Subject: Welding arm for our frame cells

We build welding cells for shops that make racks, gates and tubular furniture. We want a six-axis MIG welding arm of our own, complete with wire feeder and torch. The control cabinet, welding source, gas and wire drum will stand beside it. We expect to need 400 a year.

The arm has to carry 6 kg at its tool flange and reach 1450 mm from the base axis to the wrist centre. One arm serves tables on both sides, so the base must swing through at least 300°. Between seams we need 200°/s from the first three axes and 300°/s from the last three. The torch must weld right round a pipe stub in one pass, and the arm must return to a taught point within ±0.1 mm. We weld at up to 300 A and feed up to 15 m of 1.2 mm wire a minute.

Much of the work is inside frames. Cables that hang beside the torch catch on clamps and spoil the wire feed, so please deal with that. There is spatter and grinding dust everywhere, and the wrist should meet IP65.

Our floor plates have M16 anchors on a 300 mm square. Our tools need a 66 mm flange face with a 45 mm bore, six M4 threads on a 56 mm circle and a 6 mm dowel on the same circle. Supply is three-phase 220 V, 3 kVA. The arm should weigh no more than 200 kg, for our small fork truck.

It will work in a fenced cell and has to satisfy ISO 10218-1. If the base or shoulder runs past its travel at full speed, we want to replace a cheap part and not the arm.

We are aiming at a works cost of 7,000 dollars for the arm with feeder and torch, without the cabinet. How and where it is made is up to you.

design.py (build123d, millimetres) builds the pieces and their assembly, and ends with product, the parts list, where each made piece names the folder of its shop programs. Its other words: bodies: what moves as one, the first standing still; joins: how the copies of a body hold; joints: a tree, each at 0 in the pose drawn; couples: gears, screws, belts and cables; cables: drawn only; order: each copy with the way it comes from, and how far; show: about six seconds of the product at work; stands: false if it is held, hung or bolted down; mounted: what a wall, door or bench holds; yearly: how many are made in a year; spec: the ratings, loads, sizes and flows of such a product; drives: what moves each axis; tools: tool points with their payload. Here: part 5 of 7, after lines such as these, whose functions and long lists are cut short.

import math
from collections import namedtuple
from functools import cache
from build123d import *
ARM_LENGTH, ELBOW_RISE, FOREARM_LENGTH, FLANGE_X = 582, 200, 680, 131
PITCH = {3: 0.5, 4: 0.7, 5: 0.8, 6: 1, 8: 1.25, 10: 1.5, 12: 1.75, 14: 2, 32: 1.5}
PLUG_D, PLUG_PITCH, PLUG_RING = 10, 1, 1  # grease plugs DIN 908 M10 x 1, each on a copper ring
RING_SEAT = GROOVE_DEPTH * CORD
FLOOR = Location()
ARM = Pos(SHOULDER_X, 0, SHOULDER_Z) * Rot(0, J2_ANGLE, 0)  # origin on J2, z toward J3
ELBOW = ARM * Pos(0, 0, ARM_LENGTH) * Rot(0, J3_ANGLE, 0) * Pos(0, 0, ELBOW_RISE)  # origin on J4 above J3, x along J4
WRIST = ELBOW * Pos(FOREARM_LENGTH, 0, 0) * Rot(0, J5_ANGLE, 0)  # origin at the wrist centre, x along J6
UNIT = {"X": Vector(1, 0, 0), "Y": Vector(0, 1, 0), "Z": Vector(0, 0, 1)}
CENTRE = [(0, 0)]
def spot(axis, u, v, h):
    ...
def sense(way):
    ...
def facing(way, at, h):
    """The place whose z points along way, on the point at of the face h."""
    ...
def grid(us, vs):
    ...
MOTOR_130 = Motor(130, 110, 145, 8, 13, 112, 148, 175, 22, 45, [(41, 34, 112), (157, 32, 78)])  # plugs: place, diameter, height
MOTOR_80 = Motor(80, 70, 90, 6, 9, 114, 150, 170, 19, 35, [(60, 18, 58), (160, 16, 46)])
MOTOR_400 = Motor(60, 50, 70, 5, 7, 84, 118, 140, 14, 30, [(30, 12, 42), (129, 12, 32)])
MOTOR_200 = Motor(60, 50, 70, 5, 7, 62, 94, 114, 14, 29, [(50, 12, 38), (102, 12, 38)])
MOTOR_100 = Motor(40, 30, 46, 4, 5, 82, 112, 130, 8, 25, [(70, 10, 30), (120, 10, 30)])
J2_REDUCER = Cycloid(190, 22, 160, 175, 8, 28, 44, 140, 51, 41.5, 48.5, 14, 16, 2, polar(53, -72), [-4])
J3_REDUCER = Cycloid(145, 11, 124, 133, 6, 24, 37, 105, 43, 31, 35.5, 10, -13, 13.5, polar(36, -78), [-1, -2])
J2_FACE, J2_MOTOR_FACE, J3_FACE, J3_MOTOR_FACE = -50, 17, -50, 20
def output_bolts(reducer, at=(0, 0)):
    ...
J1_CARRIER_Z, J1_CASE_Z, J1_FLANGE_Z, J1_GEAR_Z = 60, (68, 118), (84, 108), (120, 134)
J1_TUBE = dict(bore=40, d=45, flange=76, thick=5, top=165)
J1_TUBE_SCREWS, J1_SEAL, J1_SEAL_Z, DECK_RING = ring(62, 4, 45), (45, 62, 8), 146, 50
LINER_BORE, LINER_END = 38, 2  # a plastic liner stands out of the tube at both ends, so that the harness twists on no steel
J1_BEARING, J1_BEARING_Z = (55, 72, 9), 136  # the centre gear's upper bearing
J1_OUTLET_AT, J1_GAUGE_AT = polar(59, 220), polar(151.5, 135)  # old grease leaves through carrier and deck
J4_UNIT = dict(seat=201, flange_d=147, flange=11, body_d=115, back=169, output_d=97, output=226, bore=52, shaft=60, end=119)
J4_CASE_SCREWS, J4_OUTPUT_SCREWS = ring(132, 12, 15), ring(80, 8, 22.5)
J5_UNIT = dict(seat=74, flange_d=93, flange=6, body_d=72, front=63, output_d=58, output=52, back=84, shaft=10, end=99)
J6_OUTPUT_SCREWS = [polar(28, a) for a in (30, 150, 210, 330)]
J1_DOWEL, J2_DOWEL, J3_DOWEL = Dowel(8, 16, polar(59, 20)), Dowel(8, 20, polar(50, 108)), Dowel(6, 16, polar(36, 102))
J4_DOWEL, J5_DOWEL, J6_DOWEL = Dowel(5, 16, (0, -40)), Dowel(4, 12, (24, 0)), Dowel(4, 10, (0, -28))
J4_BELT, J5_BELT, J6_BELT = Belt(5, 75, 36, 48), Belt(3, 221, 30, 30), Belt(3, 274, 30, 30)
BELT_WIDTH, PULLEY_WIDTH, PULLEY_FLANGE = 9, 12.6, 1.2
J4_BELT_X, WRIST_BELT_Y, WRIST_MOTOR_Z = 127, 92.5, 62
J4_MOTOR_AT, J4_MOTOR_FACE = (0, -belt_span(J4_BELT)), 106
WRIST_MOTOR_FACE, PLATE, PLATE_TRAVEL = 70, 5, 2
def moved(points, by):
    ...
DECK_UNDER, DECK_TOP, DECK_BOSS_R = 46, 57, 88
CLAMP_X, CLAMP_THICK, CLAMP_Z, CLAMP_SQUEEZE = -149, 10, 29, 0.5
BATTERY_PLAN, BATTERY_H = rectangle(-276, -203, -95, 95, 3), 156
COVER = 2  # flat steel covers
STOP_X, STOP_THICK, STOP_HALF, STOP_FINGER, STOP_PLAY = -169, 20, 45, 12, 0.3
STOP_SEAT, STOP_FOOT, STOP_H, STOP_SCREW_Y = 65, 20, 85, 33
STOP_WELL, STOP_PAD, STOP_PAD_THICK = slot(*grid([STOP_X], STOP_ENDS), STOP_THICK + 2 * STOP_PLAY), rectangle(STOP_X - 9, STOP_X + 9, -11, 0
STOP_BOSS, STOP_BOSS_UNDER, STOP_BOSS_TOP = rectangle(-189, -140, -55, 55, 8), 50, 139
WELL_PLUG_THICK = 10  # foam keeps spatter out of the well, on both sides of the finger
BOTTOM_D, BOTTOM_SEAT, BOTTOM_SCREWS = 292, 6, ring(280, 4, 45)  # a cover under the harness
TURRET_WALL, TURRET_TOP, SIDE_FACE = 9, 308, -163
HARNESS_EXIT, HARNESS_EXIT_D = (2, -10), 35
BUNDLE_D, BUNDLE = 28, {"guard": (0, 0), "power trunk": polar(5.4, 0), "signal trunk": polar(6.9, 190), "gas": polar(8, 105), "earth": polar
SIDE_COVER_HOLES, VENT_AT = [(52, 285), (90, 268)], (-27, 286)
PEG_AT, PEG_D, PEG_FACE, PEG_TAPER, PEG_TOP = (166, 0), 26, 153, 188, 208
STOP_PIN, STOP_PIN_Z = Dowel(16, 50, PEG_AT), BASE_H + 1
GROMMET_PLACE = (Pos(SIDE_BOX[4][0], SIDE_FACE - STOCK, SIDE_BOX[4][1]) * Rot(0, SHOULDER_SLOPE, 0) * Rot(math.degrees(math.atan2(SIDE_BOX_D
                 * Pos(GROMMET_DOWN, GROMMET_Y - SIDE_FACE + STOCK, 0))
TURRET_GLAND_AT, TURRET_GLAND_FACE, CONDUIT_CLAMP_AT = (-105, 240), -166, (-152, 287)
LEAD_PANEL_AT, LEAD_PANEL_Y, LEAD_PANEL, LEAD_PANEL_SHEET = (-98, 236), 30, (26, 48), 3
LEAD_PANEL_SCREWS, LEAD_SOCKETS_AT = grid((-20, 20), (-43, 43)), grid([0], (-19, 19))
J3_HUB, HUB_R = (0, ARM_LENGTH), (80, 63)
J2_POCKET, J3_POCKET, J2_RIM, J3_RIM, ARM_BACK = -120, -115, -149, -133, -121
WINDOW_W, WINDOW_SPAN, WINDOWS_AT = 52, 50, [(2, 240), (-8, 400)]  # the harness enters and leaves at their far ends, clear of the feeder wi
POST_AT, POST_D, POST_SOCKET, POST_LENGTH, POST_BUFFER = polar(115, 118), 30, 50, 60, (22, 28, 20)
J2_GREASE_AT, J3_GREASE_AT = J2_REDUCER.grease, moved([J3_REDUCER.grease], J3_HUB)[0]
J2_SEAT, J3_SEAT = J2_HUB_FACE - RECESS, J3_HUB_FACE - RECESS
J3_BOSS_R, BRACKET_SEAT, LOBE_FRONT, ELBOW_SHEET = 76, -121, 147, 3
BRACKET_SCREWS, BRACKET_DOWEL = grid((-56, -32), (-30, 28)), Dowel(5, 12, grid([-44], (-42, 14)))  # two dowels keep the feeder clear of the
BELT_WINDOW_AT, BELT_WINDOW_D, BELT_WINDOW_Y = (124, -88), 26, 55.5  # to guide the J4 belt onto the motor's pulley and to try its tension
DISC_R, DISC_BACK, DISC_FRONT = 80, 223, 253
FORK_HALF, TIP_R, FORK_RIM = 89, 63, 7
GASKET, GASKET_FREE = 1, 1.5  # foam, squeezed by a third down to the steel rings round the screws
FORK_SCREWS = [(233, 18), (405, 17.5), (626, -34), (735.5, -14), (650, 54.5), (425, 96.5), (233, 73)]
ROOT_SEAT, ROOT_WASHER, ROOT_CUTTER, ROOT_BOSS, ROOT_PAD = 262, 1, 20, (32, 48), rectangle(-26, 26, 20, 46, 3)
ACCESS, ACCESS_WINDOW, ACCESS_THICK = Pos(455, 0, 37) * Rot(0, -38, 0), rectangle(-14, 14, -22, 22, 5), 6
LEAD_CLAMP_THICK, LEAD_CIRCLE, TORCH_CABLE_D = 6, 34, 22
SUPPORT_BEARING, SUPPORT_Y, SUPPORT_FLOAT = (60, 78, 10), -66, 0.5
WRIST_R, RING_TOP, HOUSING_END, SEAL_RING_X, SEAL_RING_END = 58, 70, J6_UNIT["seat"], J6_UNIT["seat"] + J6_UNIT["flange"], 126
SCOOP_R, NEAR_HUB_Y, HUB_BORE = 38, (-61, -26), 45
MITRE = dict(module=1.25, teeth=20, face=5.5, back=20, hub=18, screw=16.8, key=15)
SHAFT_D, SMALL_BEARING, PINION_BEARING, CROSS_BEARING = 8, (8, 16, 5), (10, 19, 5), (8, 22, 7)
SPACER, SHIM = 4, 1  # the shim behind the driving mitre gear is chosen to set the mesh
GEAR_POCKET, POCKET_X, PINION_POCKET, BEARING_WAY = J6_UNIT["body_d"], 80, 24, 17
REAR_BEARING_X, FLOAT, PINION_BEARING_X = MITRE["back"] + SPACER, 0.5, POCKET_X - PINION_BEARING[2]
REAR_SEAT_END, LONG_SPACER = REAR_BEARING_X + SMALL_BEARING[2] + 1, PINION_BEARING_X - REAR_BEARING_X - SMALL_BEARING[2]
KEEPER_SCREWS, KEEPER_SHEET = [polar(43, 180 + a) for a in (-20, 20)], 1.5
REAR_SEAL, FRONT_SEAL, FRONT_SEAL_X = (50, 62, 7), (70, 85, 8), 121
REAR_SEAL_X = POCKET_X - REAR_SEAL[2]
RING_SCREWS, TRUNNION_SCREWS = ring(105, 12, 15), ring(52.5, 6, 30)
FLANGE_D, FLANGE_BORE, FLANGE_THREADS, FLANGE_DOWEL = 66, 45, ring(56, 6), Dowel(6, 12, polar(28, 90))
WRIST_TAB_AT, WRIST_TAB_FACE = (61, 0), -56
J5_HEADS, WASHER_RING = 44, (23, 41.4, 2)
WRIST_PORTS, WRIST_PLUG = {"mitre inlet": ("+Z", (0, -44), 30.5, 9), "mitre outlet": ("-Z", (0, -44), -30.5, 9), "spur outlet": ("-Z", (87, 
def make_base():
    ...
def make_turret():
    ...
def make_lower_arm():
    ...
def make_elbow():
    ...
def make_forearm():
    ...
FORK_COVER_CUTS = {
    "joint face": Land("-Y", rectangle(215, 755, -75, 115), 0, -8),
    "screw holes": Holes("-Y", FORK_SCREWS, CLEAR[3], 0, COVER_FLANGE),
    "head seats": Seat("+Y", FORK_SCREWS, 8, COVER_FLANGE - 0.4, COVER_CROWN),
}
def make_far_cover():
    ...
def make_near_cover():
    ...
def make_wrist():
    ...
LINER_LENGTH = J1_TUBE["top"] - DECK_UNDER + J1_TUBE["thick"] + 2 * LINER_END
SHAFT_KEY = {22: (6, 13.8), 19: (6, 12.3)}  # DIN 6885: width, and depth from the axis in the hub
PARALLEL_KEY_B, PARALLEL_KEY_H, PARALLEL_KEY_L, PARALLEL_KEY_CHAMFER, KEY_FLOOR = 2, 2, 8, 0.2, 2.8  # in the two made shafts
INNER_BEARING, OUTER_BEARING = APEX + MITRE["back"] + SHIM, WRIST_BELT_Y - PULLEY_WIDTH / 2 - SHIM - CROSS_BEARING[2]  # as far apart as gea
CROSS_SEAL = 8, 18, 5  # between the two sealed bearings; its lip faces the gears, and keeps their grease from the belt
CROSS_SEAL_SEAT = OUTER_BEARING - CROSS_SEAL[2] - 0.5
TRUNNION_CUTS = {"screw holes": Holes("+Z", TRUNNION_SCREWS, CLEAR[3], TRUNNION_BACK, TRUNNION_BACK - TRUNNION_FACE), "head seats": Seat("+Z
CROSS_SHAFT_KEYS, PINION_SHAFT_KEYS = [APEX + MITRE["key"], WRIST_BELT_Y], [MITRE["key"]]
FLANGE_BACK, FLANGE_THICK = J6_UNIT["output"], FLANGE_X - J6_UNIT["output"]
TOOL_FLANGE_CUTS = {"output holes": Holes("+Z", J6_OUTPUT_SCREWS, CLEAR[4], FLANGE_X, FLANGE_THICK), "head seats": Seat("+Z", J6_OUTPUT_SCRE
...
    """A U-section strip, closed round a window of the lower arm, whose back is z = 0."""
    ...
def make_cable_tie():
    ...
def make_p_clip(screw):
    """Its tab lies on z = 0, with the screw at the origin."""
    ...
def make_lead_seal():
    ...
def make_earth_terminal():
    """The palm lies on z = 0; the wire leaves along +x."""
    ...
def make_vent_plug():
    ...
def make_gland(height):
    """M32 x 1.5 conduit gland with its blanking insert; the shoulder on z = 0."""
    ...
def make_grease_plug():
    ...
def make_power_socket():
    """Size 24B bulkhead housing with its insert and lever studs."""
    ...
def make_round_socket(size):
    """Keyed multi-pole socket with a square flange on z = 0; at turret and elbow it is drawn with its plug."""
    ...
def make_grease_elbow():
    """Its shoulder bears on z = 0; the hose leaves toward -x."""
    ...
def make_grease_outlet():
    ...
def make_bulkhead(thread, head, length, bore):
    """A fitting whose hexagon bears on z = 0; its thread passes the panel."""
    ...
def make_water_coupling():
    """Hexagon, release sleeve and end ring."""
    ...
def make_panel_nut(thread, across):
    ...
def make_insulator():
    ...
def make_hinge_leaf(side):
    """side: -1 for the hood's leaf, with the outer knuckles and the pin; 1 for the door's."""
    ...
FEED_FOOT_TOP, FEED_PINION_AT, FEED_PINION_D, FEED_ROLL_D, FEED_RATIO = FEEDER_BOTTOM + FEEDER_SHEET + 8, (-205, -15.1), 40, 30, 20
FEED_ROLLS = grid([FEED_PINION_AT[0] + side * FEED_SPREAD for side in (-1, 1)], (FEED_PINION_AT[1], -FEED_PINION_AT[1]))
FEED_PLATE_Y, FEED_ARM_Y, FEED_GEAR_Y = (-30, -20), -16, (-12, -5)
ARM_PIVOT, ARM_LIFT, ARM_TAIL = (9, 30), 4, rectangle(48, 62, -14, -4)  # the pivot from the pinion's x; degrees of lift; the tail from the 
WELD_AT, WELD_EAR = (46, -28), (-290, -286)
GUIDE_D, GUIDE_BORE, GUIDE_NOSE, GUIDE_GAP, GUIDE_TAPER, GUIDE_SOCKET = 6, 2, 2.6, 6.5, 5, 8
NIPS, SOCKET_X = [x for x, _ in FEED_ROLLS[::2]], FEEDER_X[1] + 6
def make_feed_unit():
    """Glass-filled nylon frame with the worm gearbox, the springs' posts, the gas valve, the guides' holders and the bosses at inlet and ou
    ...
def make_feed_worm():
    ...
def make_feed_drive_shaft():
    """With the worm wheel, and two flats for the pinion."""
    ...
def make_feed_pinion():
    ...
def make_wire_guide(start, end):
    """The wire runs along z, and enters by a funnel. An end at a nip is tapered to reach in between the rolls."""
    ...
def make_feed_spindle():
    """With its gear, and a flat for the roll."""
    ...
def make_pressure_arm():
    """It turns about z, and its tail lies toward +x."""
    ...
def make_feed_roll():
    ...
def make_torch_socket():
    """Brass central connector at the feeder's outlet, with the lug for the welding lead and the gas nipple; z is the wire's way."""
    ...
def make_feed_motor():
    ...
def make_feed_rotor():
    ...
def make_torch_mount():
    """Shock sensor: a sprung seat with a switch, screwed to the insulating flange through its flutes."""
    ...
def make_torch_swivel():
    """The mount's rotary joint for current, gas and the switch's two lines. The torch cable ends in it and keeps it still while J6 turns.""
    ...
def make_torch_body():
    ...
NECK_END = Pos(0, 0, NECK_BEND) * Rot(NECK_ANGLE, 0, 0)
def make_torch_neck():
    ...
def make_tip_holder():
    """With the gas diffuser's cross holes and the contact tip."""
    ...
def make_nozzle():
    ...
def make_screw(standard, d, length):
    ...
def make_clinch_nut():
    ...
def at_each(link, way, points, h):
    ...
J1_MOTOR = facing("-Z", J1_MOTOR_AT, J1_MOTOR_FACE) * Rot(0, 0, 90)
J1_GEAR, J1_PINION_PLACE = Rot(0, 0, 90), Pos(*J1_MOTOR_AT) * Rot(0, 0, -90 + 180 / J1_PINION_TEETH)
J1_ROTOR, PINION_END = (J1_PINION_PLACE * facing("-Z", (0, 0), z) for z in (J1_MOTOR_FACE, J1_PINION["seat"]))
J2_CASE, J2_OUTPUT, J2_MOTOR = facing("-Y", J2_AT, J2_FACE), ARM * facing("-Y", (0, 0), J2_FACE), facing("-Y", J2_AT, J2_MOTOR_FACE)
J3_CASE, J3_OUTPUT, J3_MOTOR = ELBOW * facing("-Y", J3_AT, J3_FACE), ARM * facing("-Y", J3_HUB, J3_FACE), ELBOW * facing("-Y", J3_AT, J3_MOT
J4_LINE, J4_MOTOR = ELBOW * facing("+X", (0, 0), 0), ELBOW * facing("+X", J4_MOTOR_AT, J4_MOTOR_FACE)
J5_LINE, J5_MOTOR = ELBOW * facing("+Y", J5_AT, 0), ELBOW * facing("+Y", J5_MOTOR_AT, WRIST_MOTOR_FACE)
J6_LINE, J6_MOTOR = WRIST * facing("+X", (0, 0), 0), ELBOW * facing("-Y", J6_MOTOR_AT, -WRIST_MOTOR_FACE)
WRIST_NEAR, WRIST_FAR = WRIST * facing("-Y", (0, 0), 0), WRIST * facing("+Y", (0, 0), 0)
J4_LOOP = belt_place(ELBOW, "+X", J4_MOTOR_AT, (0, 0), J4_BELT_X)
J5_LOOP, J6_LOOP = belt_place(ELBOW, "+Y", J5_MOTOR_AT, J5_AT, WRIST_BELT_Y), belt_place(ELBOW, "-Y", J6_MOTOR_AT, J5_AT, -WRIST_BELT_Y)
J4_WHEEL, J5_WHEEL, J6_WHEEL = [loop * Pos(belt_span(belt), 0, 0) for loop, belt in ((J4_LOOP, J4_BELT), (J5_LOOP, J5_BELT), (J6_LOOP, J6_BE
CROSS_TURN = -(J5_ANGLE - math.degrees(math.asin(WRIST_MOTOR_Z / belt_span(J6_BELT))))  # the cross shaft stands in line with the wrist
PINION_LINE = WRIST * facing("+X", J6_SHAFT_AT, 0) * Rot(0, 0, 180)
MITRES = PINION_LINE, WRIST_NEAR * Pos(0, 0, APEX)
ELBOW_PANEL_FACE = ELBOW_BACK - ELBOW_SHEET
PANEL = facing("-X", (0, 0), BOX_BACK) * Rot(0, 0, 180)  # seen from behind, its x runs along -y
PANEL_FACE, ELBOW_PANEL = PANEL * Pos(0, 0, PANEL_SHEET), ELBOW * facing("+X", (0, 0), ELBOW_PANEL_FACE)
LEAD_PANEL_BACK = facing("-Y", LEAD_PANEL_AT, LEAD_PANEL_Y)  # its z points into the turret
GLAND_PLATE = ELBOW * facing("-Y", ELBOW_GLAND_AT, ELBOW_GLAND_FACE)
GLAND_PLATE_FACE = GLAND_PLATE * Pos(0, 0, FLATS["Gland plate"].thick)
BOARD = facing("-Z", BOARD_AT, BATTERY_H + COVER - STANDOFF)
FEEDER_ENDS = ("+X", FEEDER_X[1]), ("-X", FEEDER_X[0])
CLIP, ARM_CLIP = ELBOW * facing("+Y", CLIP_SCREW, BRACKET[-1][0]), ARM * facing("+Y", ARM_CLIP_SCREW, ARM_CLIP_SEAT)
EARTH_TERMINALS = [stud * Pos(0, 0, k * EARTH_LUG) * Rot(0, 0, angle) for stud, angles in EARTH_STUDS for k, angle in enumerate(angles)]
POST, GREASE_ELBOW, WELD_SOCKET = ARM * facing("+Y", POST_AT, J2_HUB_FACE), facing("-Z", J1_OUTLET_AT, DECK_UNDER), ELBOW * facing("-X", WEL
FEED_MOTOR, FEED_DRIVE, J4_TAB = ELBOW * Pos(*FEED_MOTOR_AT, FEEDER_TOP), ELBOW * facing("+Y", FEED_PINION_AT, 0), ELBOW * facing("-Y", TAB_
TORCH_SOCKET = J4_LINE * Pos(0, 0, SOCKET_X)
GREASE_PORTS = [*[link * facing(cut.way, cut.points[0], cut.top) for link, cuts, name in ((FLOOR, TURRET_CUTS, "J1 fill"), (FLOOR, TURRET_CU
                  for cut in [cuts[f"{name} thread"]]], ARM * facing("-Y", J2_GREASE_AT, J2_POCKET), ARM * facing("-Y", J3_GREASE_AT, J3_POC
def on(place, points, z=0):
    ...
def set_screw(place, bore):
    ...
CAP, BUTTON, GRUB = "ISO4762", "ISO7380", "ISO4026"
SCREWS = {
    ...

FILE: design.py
    "Cover screw": (CAP, 3, 10, [p for way in ("-Y", "+Y") for p in at_each(ELBOW, way, FORK_SCREWS, sense(way) * (FORK_HALF + GASKET + FORK_COVER_CUTS["head seats"].floor))]),
    "Trunnion screw": (CAP, 3, 25, on(WRIST_NEAR, TRUNNION_SCREWS, TRUNNION_CUTS["head seats"].floor)),
    "Keeper screw": (BUTTON, 3, 6, on(J6_LINE, KEEPER_SCREWS, POCKET_X + KEEPER_SHEET)),
    "Ring screw": (CAP, 4, 30, on(J6_LINE, RING_SCREWS, SEAL_RING_CUTS["head seats"].floor)),
    "Grease screw": (GRUB, 4, 5, [J6_LINE * facing("+Y", (0, GREASE_Z), WRIST_R - 0.5)]),
    "Wrist plug": (GRUB, WRIST_PLUG, 6, [WRIST * facing(way, at, face - 0.5 * sense(way)) for way, at, face, _ in WRIST_PORTS.values()]),
    "J6 output screw": (CAP, 4, 12, on(J6_LINE, J6_OUTPUT_SCREWS, TOOL_FLANGE_CUTS["head seats"].floor)),
    "Flange screw": (CAP, 4, 10, on(J6_LINE, FLANGE_THREADS, INSULATOR_CUTS["head seats"].floor)),
    "Torch screw": (CAP, 4, 14, on(J6_LINE, TORCH_SCREWS, TORCH_FACE + 6)),
    "Set screw": (GRUB, 4, 5, [set_screw(J4_LOOP, MOTOR_400.shaft), set_screw(J4_WHEEL, J4_UNIT["shaft"]), set_screw(J5_LOOP, MOTOR_200.shaft), set_screw(J5_WHEEL, J5_UNIT["shaft"]),
                               set_screw(J6_LOOP, MOTOR_100.shaft), set_screw(J6_WHEEL * Rot(0, 0, CROSS_TURN), SHAFT_D), *[set_screw(p * Pos(0, 0, MITRE["screw"]), SHAFT_D) for p in MITRES]]),
}
DOWELS = {name: (dowel, on(link, [dowel.at], face - dowel.length / 2)) for name, dowel, link, face in [
    ("J1 dowel", J1_DOWEL, FLOOR, J1_CARRIER_Z), ("J2 dowel", J2_DOWEL, J2_OUTPUT, J2_REDUCER.output), ("J3 dowel", J3_DOWEL, J3_OUTPUT, J3_REDUCER.output),
    ("J4 dowel", J4_DOWEL, J4_LINE, J4_UNIT["output"]), ("J5 dowel", J5_DOWEL, WRIST_FAR, J5_UNIT["output"]), ("J6 dowel", J6_DOWEL, J6_LINE, FLANGE_BACK),
    ("Flange dowel", FLANGE_DOWEL, J6_LINE, FLANGE_X - 1), ("Torch dowel", TORCH_DOWEL, J6_LINE, TORCH_FACE)]}
DOWELS["Bracket dowel"] = BRACKET_DOWEL, on(ELBOW, BRACKET_DOWEL.at, BRACKET_SEAT + BRACKET_SHEET - BRACKET_DOWEL.length)
DIAMOND_PINS = {"J1 dowel": 1, "J2 dowel": -1, "J3 dowel": -1, "J4 dowel": -1, "J5 dowel": 1, "J6 dowel": -1}  # the way in which the free half points
PLACES = {name: entry[-1] for name, entry in (SCREWS | DOWELS).items()} | {
    **{f"Large motor {part}": [J1_MOTOR, J2_MOTOR] for part in ("stator", "brake", "encoder")},
    "Large motor rotor": [J1_ROTOR, J2_MOTOR],
    "Standoff": at_each(FLOOR, "-Z", moved(BOARD_SCREWS, BOARD_AT), BATTERY_H + COVER),
    "Washer plate": [ARM * facing("-Y", (0, 0), J2_POCKET) * Rot(0, 0, J2_REDUCER.tilt + a) for a in (0, 180)],
    "Earth terminal": EARTH_TERMINALS,
    "Plug ring": GREASE_PORTS,
    "Grease plug": [port * Pos(0, 0, PLUG_RING) for port in GREASE_PORTS],
    "Large motor O ring": [place * Pos(0, 0, pilot_length(MOTOR_130) / 2) for place in (J1_MOTOR, J2_MOTOR)],
    "Deck O ring": [Pos(0, 0, J1_CARRIER_Z - RING_SEAT / 2), Pos(0, 0, DECK_UNDER + RING_SEAT / 2)],
    "Hub O ring": [ARM * facing("+Y", p, y - RING_SEAT / 2) for p, y in (((0, 0), J2_SEAT), (J3_HUB, J3_SEAT))],
    "Port O ring": [ARM * facing("+Y", p, y - RING_SEAT / 2) for p, y in ((J2_GREASE_AT, J2_SEAT), (J3_GREASE_AT, J3_SEAT))] + [Pos(*J1_OUTLET_AT, J1_CARRIER_Z - RING_SEAT / 2)],
    "Stop pad": [facing("-Y", (0, STOP_SEAT + STOP_H), y) for y in (-STOP_FINGER, STOP_FINGER + STOP_PAD_THICK)],
    "Well plug": [Pos(STOP_X, 0, STOP_BOSS_TOP - WELL_PLUG_THICK - 1) * Rot(0, 0, a) for a in (-90, 90)],
    "Root washer": on(J4_LINE, J4_OUTPUT_SCREWS, ROOT_SEAT),
    "Edge guard": at_each(ARM, "+Y", WINDOWS_AT, ARM_BACK),
    "Turret connector": on(LEAD_PANEL_BACK, LEAD_SOCKETS_AT),
    "Trunk connector": at_each(ELBOW, "-X", TRUNK_SOCKETS_AT, ELBOW_PANEL_FACE),
    "Insulator": at_each(ELBOW, "+Z", INSULATORS_AT, BRACKET_SEAT + BRACKET_SHEET),
    **{name: at_each(ELBOW, "+Y", FEED_ROLLS, 0) for name in ("Feed roll", "Feed spindle")},
    "Pressure arm": [ELBOW * Location(Plane((FEED_PINION_AT[0] + side * ARM_PIVOT[0], FEED_ARM_Y, ARM_PIVOT[1]), (side, 0, 0), (0, -side, 0))) for side in (-1, 1)],
    **{f"Hinge {leaf} leaf": at_each(ELBOW, "+Z", grid(HINGES_X, [HINGE_Y]), FEEDER_TOP) for leaf in ("hood", "door")},
    "Clinch nut": at_each(ELBOW, "+Y", END_SCREWS, FEEDER_NEAR + FEEDER_SHEET + END_SHEET) + at_each(ELBOW, "-Y", [DOOR_SCREW], FEEDER_FAR - 2 * FEEDER_SHEET)
                  + at_each(ELBOW, "-Z", hinge_holes(-1) + hinge_holes(1), FEEDER_TOP - FEEDER_SHEET),
    "Blue water fitting": [ELBOW * facing(way, WATER_FITTINGS[0], x) for way, x in FEEDER_ENDS],
    "Red water fitting": [ELBOW * facing(way, WATER_FITTINGS[1], x) for way, x in FEEDER_ENDS],
    "Fitting nut": [PANEL * Pos(*GAS_INLET_AT), *[ELBOW * facing(way, p, x - sense(way) * END_SHEET) for way, x in FEEDER_ENDS for p in WATER_FITTINGS], PANEL * Pos(*GREASE_OUTLET_AT)],
    "Fork gasket": [ELBOW * facing("-Y", (0, 0), side * (FORK_HALF + GASKET / 2) + GASKET_FREE / 2) for side in (-1, 1)],
    "Gasket ring": [p for way in ("-Y", "+Y") for p in at_each(ELBOW, way, FORK_SCREWS, sense(way) * FORK_HALF)],
    **{f"Cross bearing {ring_name} ring": [WRIST_NEAR * Pos(0, 0, h) for h in (INNER_BEARING, OUTER_BEARING)] for ring_name in ("inner", "outer")},

    "Shim": [WRIST_NEAR * Pos(0, 0, h) for h in (INNER_BEARING - SHIM, OUTER_BEARING + CROSS_BEARING[2])],
    "Key": [line * facing("+Y", (0, h), KEY_FLOOR) * Rot(0, 0, 90) for line, heights in ((PINION_LINE, PINION_SHAFT_KEYS), (WRIST_NEAR, CROSS_SHAFT_KEYS)) for h in heights],
}


def copies(name, shape=None):
    if name in DOWELS:
        shape = make_diamond_pin(DOWELS[name][0], DIAMOND_PINS[name]) if name in DIAMOND_PINS else make_dowel(DOWELS[name][0])
    shape = shape or make_screw(*SCREWS[name][:3])
    return [place * shape for place in PLACES[name]]


if __name__ == "__main__":
    assembly = Compound(children=[
        FLOOR * make_base(),  # Base-1
        FLOOR * make_j1_carrier(),  # J1 reducer carrier-1
        FLOOR * make_j1_case(),  # J1 reducer case-1
        J1_GEAR * make_j1_centre_gear(),  # J1 centre gear-1
        Pos(0, 0, J1_FLANGE_Z[1] + 5) * make_o_ring("J1 O ring"),  # J1 O ring-1
        *copies("Deck O ring", make_o_ring("Deck O ring")),  # Deck O ring
        FLOOR * make_j1_tube(),  # J1 cable tube-1
        Pos(0, 0, DECK_UNDER - J1_TUBE["thick"] - LINER_END) * make_sleeve(LINER_BORE, J1_TUBE["bore"] + 0.1, LINER_LENGTH),  # J1 tube liner-1
        Pos(0, 0, J1_BEARING_Z) * make_bearing_ring_of(J1_BEARING, True),  # J1 bearing inner ring-1
        Pos(0, 0, J1_BEARING_Z) * make_bearing_ring_of(J1_BEARING, False),  # J1 bearing outer ring-1
        GREASE_ELBOW * make_grease_elbow(),  # Grease elbow-1
        Pos(0, 0, BOTTOM_SEAT - COVER) * make_bottom_cover(),  # Bottom cover-1
        facing("-Z", (0, 0), J1_SEAL_Z + J1_SEAL[2]) * make_shaft_seal(J1_SEAL),  # J1 tube seal-1
        facing("+X", (0, STOP_SEAT), STOP_X - STOP_THICK / 2) * make_stop_block(),  # Stop block-1
        *copies("Stop pad", make_stop_pad()),  # Stop pad
        *copies("Well plug", make_well_plug()),  # Well plug
        facing("+X", (0, 0), CLAMP_X - CLAMP_THICK / 2) * make_harness_clamp(),  # Harness clamp-1
        *copies("Earth terminal", make_earth_terminal()),  # Earth terminal
        PANEL * make_connector_plate(),  # Connector plate-1
        PANEL_FACE * Pos(*POWER_SOCKET_AT) * make_power_socket(),  # Power socket-1
        PANEL_FACE * Pos(*SIGNAL_SOCKET_AT) * make_round_socket(SIGNAL_SOCKET),  # Signal socket-1
        PANEL_FACE * Pos(*GAS_INLET_AT) * make_bulkhead(FITTING_D, 17, 22, 8),  # Gas inlet-1
        PANEL_FACE * Pos(*GREASE_OUTLET_AT) * make_grease_outlet(),  # Grease outlet-1
        Pos(0, 0, BATTERY_H) * make_battery_lid(),  # Battery lid-1
        *copies("Standoff", make_sleeve(3, CLINCH_D, STANDOFF)),  # Standoff
        BOARD * make_battery_board(),  # Battery board-1
        FLOOR * make_turret(),  # Turret-1
        J1_PINION_PLACE * make_j1_pinion(),  # J1 pinion-1
        PINION_END * make_pinion_washer(),  # Pinion washer-1
        *copies("Large motor stator", make_stator(MOTOR_130)),  # Large motor stator
        *copies("Large motor rotor", make_rotor(MOTOR_130)),  # Large motor rotor
        *copies("Large motor brake", make_brake(MOTOR_130)),  # Large motor brake
        *copies("Large motor encoder", make_encoder(MOTOR_130)),  # Large motor encoder
        *copies("Large motor O ring", make_o_ring("Large motor O ring")),  # Large motor O ring
        facing("-Y", (0, 0), SIDE_FACE) * make_side_cover(),  # Side cover-1
        facing("-Y", VENT_AT, SIDE_FACE) * make_vent_plug(),  # Vent plug-1
        Pos(0, 0, TURRET_TOP) * make_top_cover(),  # Top cover-1
        Pos(*HARNESS_EXIT, TURRET_TOP + COVER) * make_grommet(HARNESS_EXIT_D, BUNDLE_D, COVER),  # Harness grommet-1
        Pos(*HARNESS_EXIT, TURRET_TOP - 7) * make_cable_tie(),  # Cable tie-1
        LEAD_PANEL_BACK * Pos(0, 0, -LEAD_PANEL_SHEET) * make_lead_panel(),  # Lead panel-1
        *copies("Turret connector", make_round_socket(TRUNK_SOCKET)),  # Turret connector
        Pos(*PEG_AT, STOP_PIN_Z) * make_dowel(STOP_PIN),  # Stop pin-1
        GROMMET_PLACE * make_slit_grommet(),  # Slit grommet-1
        facing("-X", TURRET_GLAND_AT, TURRET_GLAND_FACE) * make_gland(33),  # Turret gland-1
        J2_CASE * make_cycloid_case(J2_REDUCER),  # J2 reducer case-1
        J2_OUTPUT * make_cycloid_output(J2_REDUCER, J2_DOWEL),  # J2 reducer output-1
        J2_MOTOR * make_input_gear(J2_REDUCER, MOTOR_130, J2_MOTOR_FACE - J2_FACE),  # J2 input gear-1
        J2_CASE * Pos(0, 0, -8) * make_o_ring("J2 O ring"),  # J2 O ring-1
        ARM * make_lower_arm(),  # Lower arm-1
        POST * make_stop_post(),  # Stop post-1
        POST * Pos(0, 0, POST_NECK) * make_sleeve(POST_BUFFER[0] - 0.5, *POST_BUFFER[1:]),  # Stop buffer-1
        *copies("Washer plate", make_washer_plate()),  # Washer plate
        *copies("Hub O ring", make_o_ring("Hub O ring")),  # Hub O ring
        *copies("Port O ring", make_o_ring("Port O ring")),  # Port O ring
        *copies("Plug ring", make_sleeve(10.2, 14, PLUG_RING)),  # Plug ring
        *copies("Grease plug", make_grease_plug()),  # Grease plug
        *copies("Edge guard", make_edge_guard()),  # Edge guard
        ARM_CLIP * make_p_clip(6),  # Arm clip-1
        ELBOW * make_elbow(),  # Elbow housing-1
        J3_CASE * make_cycloid_case(J3_REDUCER),  # J3 reducer case-1
        J3_OUTPUT * make_cycloid_output(J3_REDUCER, J3_DOWEL),  # J3 reducer output-1
        J3_MOTOR * make_input_gear(J3_REDUCER, MOTOR_80, J3_MOTOR_FACE - J3_FACE),  # J3 input gear-1
        J3_CASE * Pos(0, 0, -8) * make_o_ring("J3 O ring"),  # J3 O ring-1
        J3_MOTOR * Pos(0, 0, pilot_length(MOTOR_80) / 2) * make_o_ring("J3 motor O ring"),  # J3 motor O ring-1
        J3_MOTOR * make_stator(MOTOR_80),  # J3 motor stator-1
        J3_MOTOR * make_rotor(MOTOR_80),  # J3 motor rotor-1
        J3_MOTOR * make_brake(MOTOR_80),  # J3 motor brake-1
        J3_MOTOR * make_encoder(MOTOR_80),  # J3 motor encoder-1
        J4_LINE * make_j4_case(),  # J4 reducer case-1
        J4_LINE * make_j4_output(),  # J4 reducer output-1
        J4_WHEEL * Pos(0, 0, -J4_BELT_X) * make_j4_input(),  # J4 reducer input-1
        J4_LINE * make_j4_tube(),  # J4 cable tube-1
        J4_MOTOR * make_j4_motor_plate(),  # J4 motor plate-1
        J4_MOTOR * make_stator(MOTOR_400),  # J4 motor stator-1
        J4_LOOP * Pos(0, 0, J4_MOTOR_FACE - J4_BELT_X) * make_rotor(MOTOR_400),  # J4 motor rotor-1
        J4_MOTOR * make_brake(MOTOR_400),  # J4 motor brake-1
        J4_MOTOR * make_encoder(MOTOR_400),  # J4 motor encoder-1
        J4_LOOP * make_pulley(J4_BELT, False, MOTOR_400.shaft, flanges=1),  # J4 motor pulley-1
        J4_WHEEL * make_pulley(J4_BELT, True, J4_UNIT["shaft"]),  # J4 driven pulley-1
        J4_LOOP * make_belt(J4_BELT),  # J4 belt-1
        ELBOW_PANEL * make_elbow_cover(),  # Elbow cover-1
        ELBOW_PANEL * make_elbow_hatch(),  # Elbow hatch-1
        ELBOW * facing("-X", (0, 0), ELBOW_PANEL_FACE) * make_grommet(TORCH_GROMMET_D, 24, ELBOW_SHEET),  # Torch cable grommet-1
        ELBOW * facing("-X", EARTH_GROMMET_AT, ELBOW_PANEL_FACE) * make_grommet(EARTH_GROMMET_D, 4, ELBOW_SHEET),  # Earth lead grommet-1
        ELBOW_PANEL * Pos(0, 0, -COLLAR_THICK) * make_motor_collar(),  # Motor collar-1
        ELBOW * facing("-Y", BELT_WINDOW_AT, BELT_WINDOW_Y) * make_end_cover(BELT_WINDOW_D),  # Belt window cover-1
        *copies("Trunk connector", make_round_socket(TRUNK_SOCKET)),  # Trunk connector
        GLAND_PLATE * make_gland_plate(),  # Gland plate-1
        GLAND_PLATE_FACE * make_gland(7),  # Elbow gland-1
        ELBOW * make_feeder_bracket(),  # Feeder bracket-1
        CLIP * make_p_clip(5),  # Harness clip-1
        *copies("Insulator", make_insulator()),  # Insulator
        ELBOW * make_feeder_hood(),  # Feeder hood-1
        ELBOW * Pos(FEEDER_X[1], 0, 0) * make_feeder_front(),  # Feeder front-1
        ELBOW * Pos(FEEDER_X[0], 0, 0) * make_feeder_back(),  # Feeder back-1
        ELBOW * make_feeder_door(),  # Feeder door-1
        *copies("Hinge hood leaf", make_hinge_leaf(-1)),  # Hinge hood leaf
        *copies("Hinge door leaf", make_hinge_leaf(1)),  # Hinge door leaf
        *copies("Clinch nut", make_clinch_nut()),  # Clinch nut
        ELBOW * make_feed_unit(),  # Feed unit-1
        FEED_MOTOR * Pos(0, 0, -FEEDER_TOP) * make_feed_worm(),  # Feed worm-1
        FEED_DRIVE * make_feed_drive_shaft(),  # Feed drive shaft-1
        FEED_DRIVE * make_feed_pinion(),  # Feed pinion-1
        J4_LINE * make_wire_guide(FEEDER_X[0] - 6, NIPS[0]),  # Inlet guide-1
        J4_LINE * make_wire_guide(*NIPS),  # Centre guide-1
        J4_LINE * make_wire_guide(NIPS[1], SOCKET_X - 10 + GUIDE_SOCKET),  # Outlet guide-1
        *copies("Feed spindle", make_feed_spindle()),  # Feed spindle
        *copies("Pressure arm", make_pressure_arm()),  # Pressure arm
        WELD_SOCKET * make_bulkhead(WELD_SOCKET_D, 36, 14, 13),  # Welding socket-1
        WELD_SOCKET * Pos(0, 0, WELD_EAR[0] - WELD_EAR[1]) * make_panel_nut(WELD_SOCKET_D, 36),  # Welding socket nut-1
        *copies("Feed roll", make_feed_roll()),  # Feed roll
        TORCH_SOCKET * make_torch_socket(),  # Torch cable socket-1
        FEED_MOTOR * make_feed_motor(),  # Feed motor-1
        FEED_MOTOR * make_feed_rotor(),  # Feed motor rotor-1
        *copies("Blue water fitting", make_water_coupling()),  # Blue water fitting
        *copies("Red water fitting", make_water_coupling()),  # Red water fitting
        *copies("Fitting nut", make_panel_nut(FITTING_D, 17)),  # Fitting nut
        ELBOW * make_forearm(),  # Forearm-1
        J4_LINE * Pos(0, 0, DISC_FRONT - 1 - LEAD_CLAMP_THICK) * make_lead_clamp(),  # Lead clamp-1
        ELBOW * make_lead_seal(),  # Lead seal-1
        ELBOW * Pos(0, -FORK_HALF - GASKET, 0) * make_near_cover(),  # Near fork cover-1
        ELBOW * Pos(0, FORK_HALF + GASKET, 0) * make_far_cover(),  # Far fork cover-1
        *copies("Fork gasket", make_fork_gasket()),  # Fork gasket
        *copies("Gasket ring", make_sleeve(3.1, 6, GASKET)),  # Gasket ring
        J4_TAB * make_notched_tab(),  # Notched tab-1
        WRIST * facing("-Y", WRIST_TAB_AT, WRIST_TAB_FACE) * Rot(0, 0, 90) * make_zero_tab(),  # Zero tab-1
        *copies("Root washer", make_sleeve(5.3, 10, ROOT_WASHER)),  # Root washer
        ELBOW * ACCESS * Pos(0, 0, -ACCESS_THICK / 2) * make_access_plug(),  # Access plug-1
        J5_MOTOR * make_j5_motor_plate(),  # J5 motor plate-1
        J5_MOTOR * Rot(0, 0, 90) * make_stator(MOTOR_200),  # J5 motor stator-1
        J5_LOOP * Pos(0, 0, WRIST_MOTOR_FACE - WRIST_BELT_Y) * make_rotor(MOTOR_200),  # J5 motor rotor-1
        J5_MOTOR * Rot(0, 0, 90) * make_brake(MOTOR_200),  # J5 motor brake-1
        J5_MOTOR * Rot(0, 0, 90) * make_encoder(MOTOR_200),  # J5 motor encoder-1
        J5_LOOP * make_pulley(J5_BELT, False, MOTOR_200.shaft),  # J5 motor pulley-1
        J5_WHEEL * make_pulley(J5_BELT, True, J5_UNIT["shaft"]),  # J5 driven pulley-1
        J5_LOOP * make_belt(J5_BELT),  # J5 belt-1
        J5_LINE * make_j5_case(),  # J5 reducer case-1
        WRIST_FAR * make_j5_output(),  # J5 reducer output-1
        J5_WHEEL * Pos(0, 0, -WRIST_BELT_Y) * make_j5_input(),  # J5 reducer input-1
        J5_LINE * Pos(0, 0, 70) * make_o_ring("J5 O ring"),  # J5 O ring-1
        J6_MOTOR * make_j6_motor_plate(),  # J6 motor plate-1
        J6_MOTOR * Rot(0, 0, 90) * make_stator(MOTOR_100),  # J6 motor stator-1
        J6_LOOP * Pos(0, 0, WRIST_MOTOR_FACE - WRIST_BELT_Y) * make_rotor(MOTOR_100),  # J6 motor rotor-1
        J6_MOTOR * Rot(0, 0, 90) * make_brake(MOTOR_100),  # J6 motor brake-1
        J6_MOTOR * Rot(0, 0, 90) * make_encoder(MOTOR_100),  # J6 motor encoder-1
        J6_LOOP * make_pulley(J6_BELT, False, MOTOR_100.shaft),  # J6 motor pulley-1
        J6_WHEEL * Rot(0, 0, CROSS_TURN) * make_pulley(J6_BELT, True, SHAFT_D, CROSS_TURN),  # J6 driven pulley-1
        J6_LOOP * make_belt(J6_BELT),  # J6 belt-1
        WRIST * make_wrist(),  # Wrist housing-1
        WRIST * make_screw_cap(),  # Screw cap-1
        WRIST_FAR * Pos(0, 0, J5_HEADS) * make_washer_ring(),  # Washer ring-1
        WRIST_NEAR * Pos(0, 0, -NEAR_HUB_Y[1]) * make_end_cover(HUB_BORE),  # End cover-1
        WRIST_NEAR * make_trunnion(),  # Trunnion-1
        WRIST_NEAR * Pos(0, 0, -SUPPORT_Y) * make_bearing_ring_of(SUPPORT_BEARING, True),  # Support bearing inner ring-1
        WRIST_NEAR * Pos(0, 0, -SUPPORT_Y) * make_bearing_ring_of(SUPPORT_BEARING, False),  # Support bearing outer ring-1
        WRIST_NEAR * make_cross_shaft(),  # Cross shaft-1
        WRIST_NEAR * facing("-Z", (0, 0), CROSS_SEAL_SEAT + CROSS_SEAL[2]) * make_shaft_seal(CROSS_SEAL),  # Cross shaft seal-1
        PINION_LINE * make_pinion_shaft(),  # Pinion shaft-1
        MITRES[0] * make_mitre_gear(0),  # Driven mitre gear-1
        MITRES[1] * make_mitre_gear(180 / MITRE["teeth"]),  # Driving mitre gear-1
        *copies("Key", make_parallel_key_key()),  # Key
        *copies("Shim", make_sleeve(SHAFT_D + 0.1, 14, SHIM)),  # Shim
        PINION_LINE * Pos(0, 0, MITRE["back"]) * make_sleeve(SHAFT_D + 0.1, 10.5, SPACER),  # Short spacer-1
        PINION_LINE * Pos(0, 0, PINION_BEARING_X - LONG_SPACER) * make_sleeve(SHAFT_D + 0.1, 11.5, LONG_SPACER),  # Long spacer-1
        J6_LINE * Pos(0, 0, POCKET_X) * make_bearing_keeper(),  # Bearing keeper-1
        *copies("Cross bearing inner ring", make_bearing_ring_of(CROSS_BEARING, True)),  # Cross bearing inner ring
        *copies("Cross bearing outer ring", make_bearing_ring_of(CROSS_BEARING, False)),  # Cross bearing outer ring
        PINION_LINE * Pos(0, 0, REAR_BEARING_X) * make_bearing_ring_of(SMALL_BEARING, True),  # Small bearing inner ring-1
        PINION_LINE * Pos(0, 0, REAR_BEARING_X) * make_bearing_ring_of(SMALL_BEARING, False),  # Small bearing outer ring-1
        PINION_LINE * Pos(0, 0, PINION_BEARING_X) * make_bearing_ring_of(PINION_BEARING, True),  # Pinion bearing inner ring-1
        PINION_LINE * Pos(0, 0, PINION_BEARING_X) * make_bearing_ring_of(PINION_BEARING, False),  # Pinion bearing outer ring-1
        J6_LINE * Pos(0, 0, REAR_SEAL_X) * make_shaft_seal(REAR_SEAL),  # J6 rear seal-1
        J6_LINE * make_ring_gear(),  # Ring gear-1
        J6_LINE * make_j6_case(),  # J6 reducer case-1
        J6_LINE * make_j6_output(),  # J6 reducer output-1
        J6_LINE * make_j6_input(),  # J6 reducer input-1
        J6_LINE * Pos(0, 0, (J6_RING_SEAT + SEAL_RING_X) / 2) * make_o_ring("J6 O ring"),  # J6 O ring-1
        J6_LINE * make_seal_ring(),  # Seal ring-1
        J6_LINE * facing("-Z", (0, 0), SEAL_END) * make_shaft_seal(FRONT_SEAL),  # J6 front seal-1
        J6_LINE * make_tool_flange(),  # Tool flange-1
        J6_LINE * make_insulating_flange(),  # Insulating flange-1
        J6_LINE * make_torch_mount(),  # Torch mount-1
        J6_LINE * make_torch_swivel(),  # Torch swivel-1
        J6_LINE * make_torch_body(),  # Torch body-1
        J6_LINE * make_torch_neck(),  # Torch neck-1
        J6_LINE * NECK_END * make_tip_holder(),  # Contact tip-1
        J6_LINE * NECK_END * make_nozzle(),  # Gas nozzle-1
        *copies("J1 dowel"),  # J1 dowel
        *copies("J2 dowel"),  # J2 dowel
        *copies("J3 dowel"),  # J3 dowel
        *copies("J4 dowel"),  # J4 dowel
        *copies("J5 dowel"),  # J5 dowel
        *copies("J6 dowel"),  # J6 dowel
        *copies("Flange dowel"),  # Flange dowel
        *copies("Torch dowel"),  # Torch dowel
        *copies("Bracket dowel"),  # Bracket dowel
        *copies("J1 case screw"),  # J1 case screw
        *copies("J1 carrier screw"),  # J1 carrier screw
        *copies("J1 tube screw"),  # J1 tube screw
        *copies("J1 pinion screw"),  # J1 pinion screw
        *copies("J1 motor screw"),  # J1 motor screw
        *copies("Stop screw"),  # Stop screw
        *copies("Post screw"),  # Post screw
        *copies("Bottom cover screw"),  # Bottom cover screw
        *copies("Tab screw"),  # Tab screw
        *copies("Earth screw"),  # Earth screw
        *copies("Connector plate screw"),  # Connector plate screw
        *copies("Power socket screw"),  # Power socket screw
        *copies("Signal socket screw"),  # Signal socket screw
        *copies("Board screw"),  # Board screw
        *copies("Battery lid screw"),  # Battery lid screw
        *copies("Side cover screw"),  # Side cover screw
        *copies("Top cover screw"),  # Top cover screw
        *copies("Lead panel screw"),  # Lead panel screw
        *copies("Turret socket screw"),  # Turret socket screw
        *copies("J2 case screw"),  # J2 case screw
        *copies("J2 gear screw"),  # J2 gear screw
        *copies("J2 motor screw"),  # J2 motor screw
        *copies("J2 output screw"),  # J2 output screw
        *copies("Arm clip screw"),  # Arm clip screw
        *copies("J3 case screw"),  # J3 case screw
        *copies("J3 gear screw"),  # J3 gear screw
        *copies("J3 motor screw"),  # J3 motor screw
        *copies("J3 output screw"),  # J3 output screw
        *copies("J4 case screw"),  # J4 case screw
        *copies("J4 motor screw"),  # J4 motor screw
        *copies("J4 plate screw"),  # J4 plate screw
        *copies("J4 output screw"),  # J4 output screw
        *copies("Elbow cover screw"),  # Elbow cover screw
        *copies("Trunk socket screw"),  # Trunk socket screw
        *copies("Gland plate screw"),  # Gland plate screw
        *copies("Clip screw"),  # Clip screw
        *copies("Bracket screw"),  # Bracket screw
        *copies("Insulator screw"),  # Insulator screw
        *copies("Feed roll screw"),  # Feed roll screw
        *copies("Feed motor screw"),  # Feed motor screw
        *copies("Hood screw"),  # Hood screw
        *copies("Hinge screw"),  # Hinge screw
        *copies("Door screw"),  # Door screw
        *copies("J5 case screw"),  # J5 case screw
        *copies("J5 output screw"),  # J5 output screw
        *copies("J5 motor screw"),  # J5 motor screw
        *copies("J5 plate screw"),  # J5 plate screw
        *copies("J6 motor screw"),  # J6 motor screw
        *copies("J6 plate screw"),  # J6 plate screw
        *copies("Cover screw"),  # Cover screw
        *copies("Trunnion screw"),  # Trunnion screw
        *copies("Keeper screw"),  # Keeper screw

        *copies("Ring screw"),  # Ring screw
        *copies("Grease screw"),  # Grease screw
        *copies("Wrist plug"),  # Wrist plug
        *copies("J6 output screw"),  # J6 output screw
        *copies("Flange screw"),  # Flange screw
        *copies("Torch screw"),  # Torch screw
        *copies("Set screw"),  # Set screw
    ])


# ---------------------------------------------------------------- product
def each(*names):
    """All copies of these pieces; a name with its number stands for itself."""
    return [c for n in names for c in ([n] if n[-1].isdigit() and "-" in n else [f"{n}-{k + 1}" for k in range(len(PLACES.get(n, [0])))])]


def way_of(link, way):
    return [round(v, 6) for v in (link * Pos(UNIT[way[1]] * sense(way))).position - link.position]


def point(link, *xyz):
    return [round(v, 4) for v in (link * Pos(*xyz)).position]


def threads(points, d, start, end, male=False, pitch=None, axis="Z"):
    return [{"male": male, "d": d, "pitch": pitch or PITCH[d], "from": [*spot(axis, *p, start)], "to": [*spot(axis, *p, end)]} for p in points]


def made(name, material, finish, **more):
    return {name: {"folder": name.lower().replace(" ", "_"), "material": material, "finish": finish, **more}}


def bought(name, what, material, finish, grams=None, **more):
    return {name: {"bought": what, "material": material, "finish": finish, **({"grams": grams} if grams else {}), **more}}


def servo(name, motor, what, grams):
    end = {"threads": threads(CENTRE, 6, motor.shaft_length, motor.shaft_length - 16)} if motor.shaft in SHAFT_KEY else {}
    return (bought(f"{name} stator", what, "aluminium", "black paint", round(0.55 * grams)) | bought(f"{name} rotor", what, "steel", "bright steel", round(0.22 * grams), **end)
            | bought(f"{name} brake", what, "steel", "black paint", round(0.19 * grams)) | bought(f"{name} encoder", what, "aluminium", "black plastic", round(0.04 * grams)))


def cycloid(joint, reducer, what, grams):
    taps = threads(output_bolts(reducer), reducer.bolt, reducer.output, reducer.output - 1.6 * reducer.bolt)
    return (bought(f"{joint} reducer case", what, "alloy steel", "#c4c8d6 steel", round(0.33 * grams)) | bought(f"{joint} reducer output", what, "alloy steel", "bright steel", round(0.64 * grams), threads=taps)
            | bought(f"{joint} input gear", what, "alloy steel", "bright steel", round(0.03 * grams)))


def belt_drive(joint, belt, bores, open_sided=()):
    pieces = bought(f"{joint} belt", f"timing belt round-tooth {belt.pitch} mm, {BELT_WIDTH} wide, endless, {belt.pitch * belt.teeth} long, {belt.teeth} teeth", "rubber", "black rubber", 15, flexible=True)
    for name, count, bore in zip(("motor", "driven"), (belt.small, belt.large), bores):
        tap = {"male": False, "d": 4, "pitch": PITCH[4], "from": [bore / 2, 0, 0], "to": [count * belt.pitch / math.tau - belt.pitch / 2, 0, 0]}
        pieces |= bought(f"{joint} {name} pulley", f"timing pulley HTD {belt.pitch}M, {count} teeth, {BELT_WIDTH} mm belt, bore {bore} with keyway" + ", one flange" * (name in open_sided), "aluminium 6061", "aluminium", threads=[tap])
    return pieces


def bearing(name, what, grams):
    return bought(f"{name} inner ring", what, "bearing steel", "ground steel", 0.25 * grams) | bought(f"{name} outer ring", what, "bearing steel", "ground steel", 0.75 * grams)


def seal(name, size):
    return bought(name, "rotary shaft seal {} x {} x {}, type A, nbr".format(*size), "rubber NBR", "black rubber")


def o_ring(name, bore, cord):
    return bought(name, f"O-ring {math.floor(bore)} x {cord}, NBR", "rubber NBR", "black rubber")


ORANGE, WHITE, BLACK = "#d4621e paint", "#e6e6e6 paint", "black plastic"
IRON, ALLOY, SHEET, GEAR_STEEL = "ductile iron", "aluminium A356", "steel DC01", "case-hardening steel 16MnCr5"
J1_UNIT_NAME = "hollow cycloidal reducer 50C with centre gear, 32.54 to 1, 490 N m, bore 48"
J4_UNIT_NAME = "strain wave reducer, large-bore hollow unit 32, 50 to 1, 76 N m, bore 52"
J5_UNIT_NAME = "strain wave reducer, flat unit 20 with input shaft, 80 to 1, 34 N m"
J6_UNIT_NAME = "strain wave reducer, large-bore flat unit 25 with hollow input shaft, 30 to 1, 15 N m, bore 45"
MOUNT_NAME = "torch mount with shock sensor, 24 V switch, and rotary joint 500 A for endless turning"
FEED_NAME, TORCH_NAME = "four-roll wire feed unit with worm gearbox 20 to 1, sprung pressure arms, wire guides, gas valve, and insulating frame and pinion, 0.8 to 1.6 mm", "robot MIG torch 350 A with 35 degree neck"
FEED_MOTOR_NAME = "wire feed motor 24 V 80 W, 3000 rpm, with tacho"
MITRE_NAME = "mitre gear module 1.25, 20 teeth, bore 8 with keyway, hardened"
MITRE_TAP = [{"male": False, "d": 4, "pitch": PITCH[4], "from": [SHAFT_D / 2, 0, MITRE["screw"]], "to": [MITRE["hub"] / 2, 0, MITRE["screw"]]}]
FITTING_THREAD, GLAND_THREAD = threads(CENTRE, FITTING_D, 0, -16, True, 1), threads(CENTRE, GLAND_D, 0, -8, True)
FEED_TAPS = [*threads(FEED_MOTOR_SCREWS, 5, FEEDER_TOP - FEEDER_SHEET, FEEDER_TOP - 13), *threads(INSULATORS_AT, 6, FEEDER_BOTTOM + FEEDER_SHEET, FEED_FOOT_TOP),
             *threads(CENTRE, 12, FEEDER_X[1] + 6, FEEDER_X[1] - 6, axis="X")]
# The castings are used as cast, where a foundry would age the A356 to T6. The links are sized for stiffness, and the screws in aluminium are drawn up
# only as far as it bears as cast: the forearm's root screws to 7 kN, which is 125 MPa under their washers, and J5's output screws to 6 kN on their steel ring
PIECES = {}
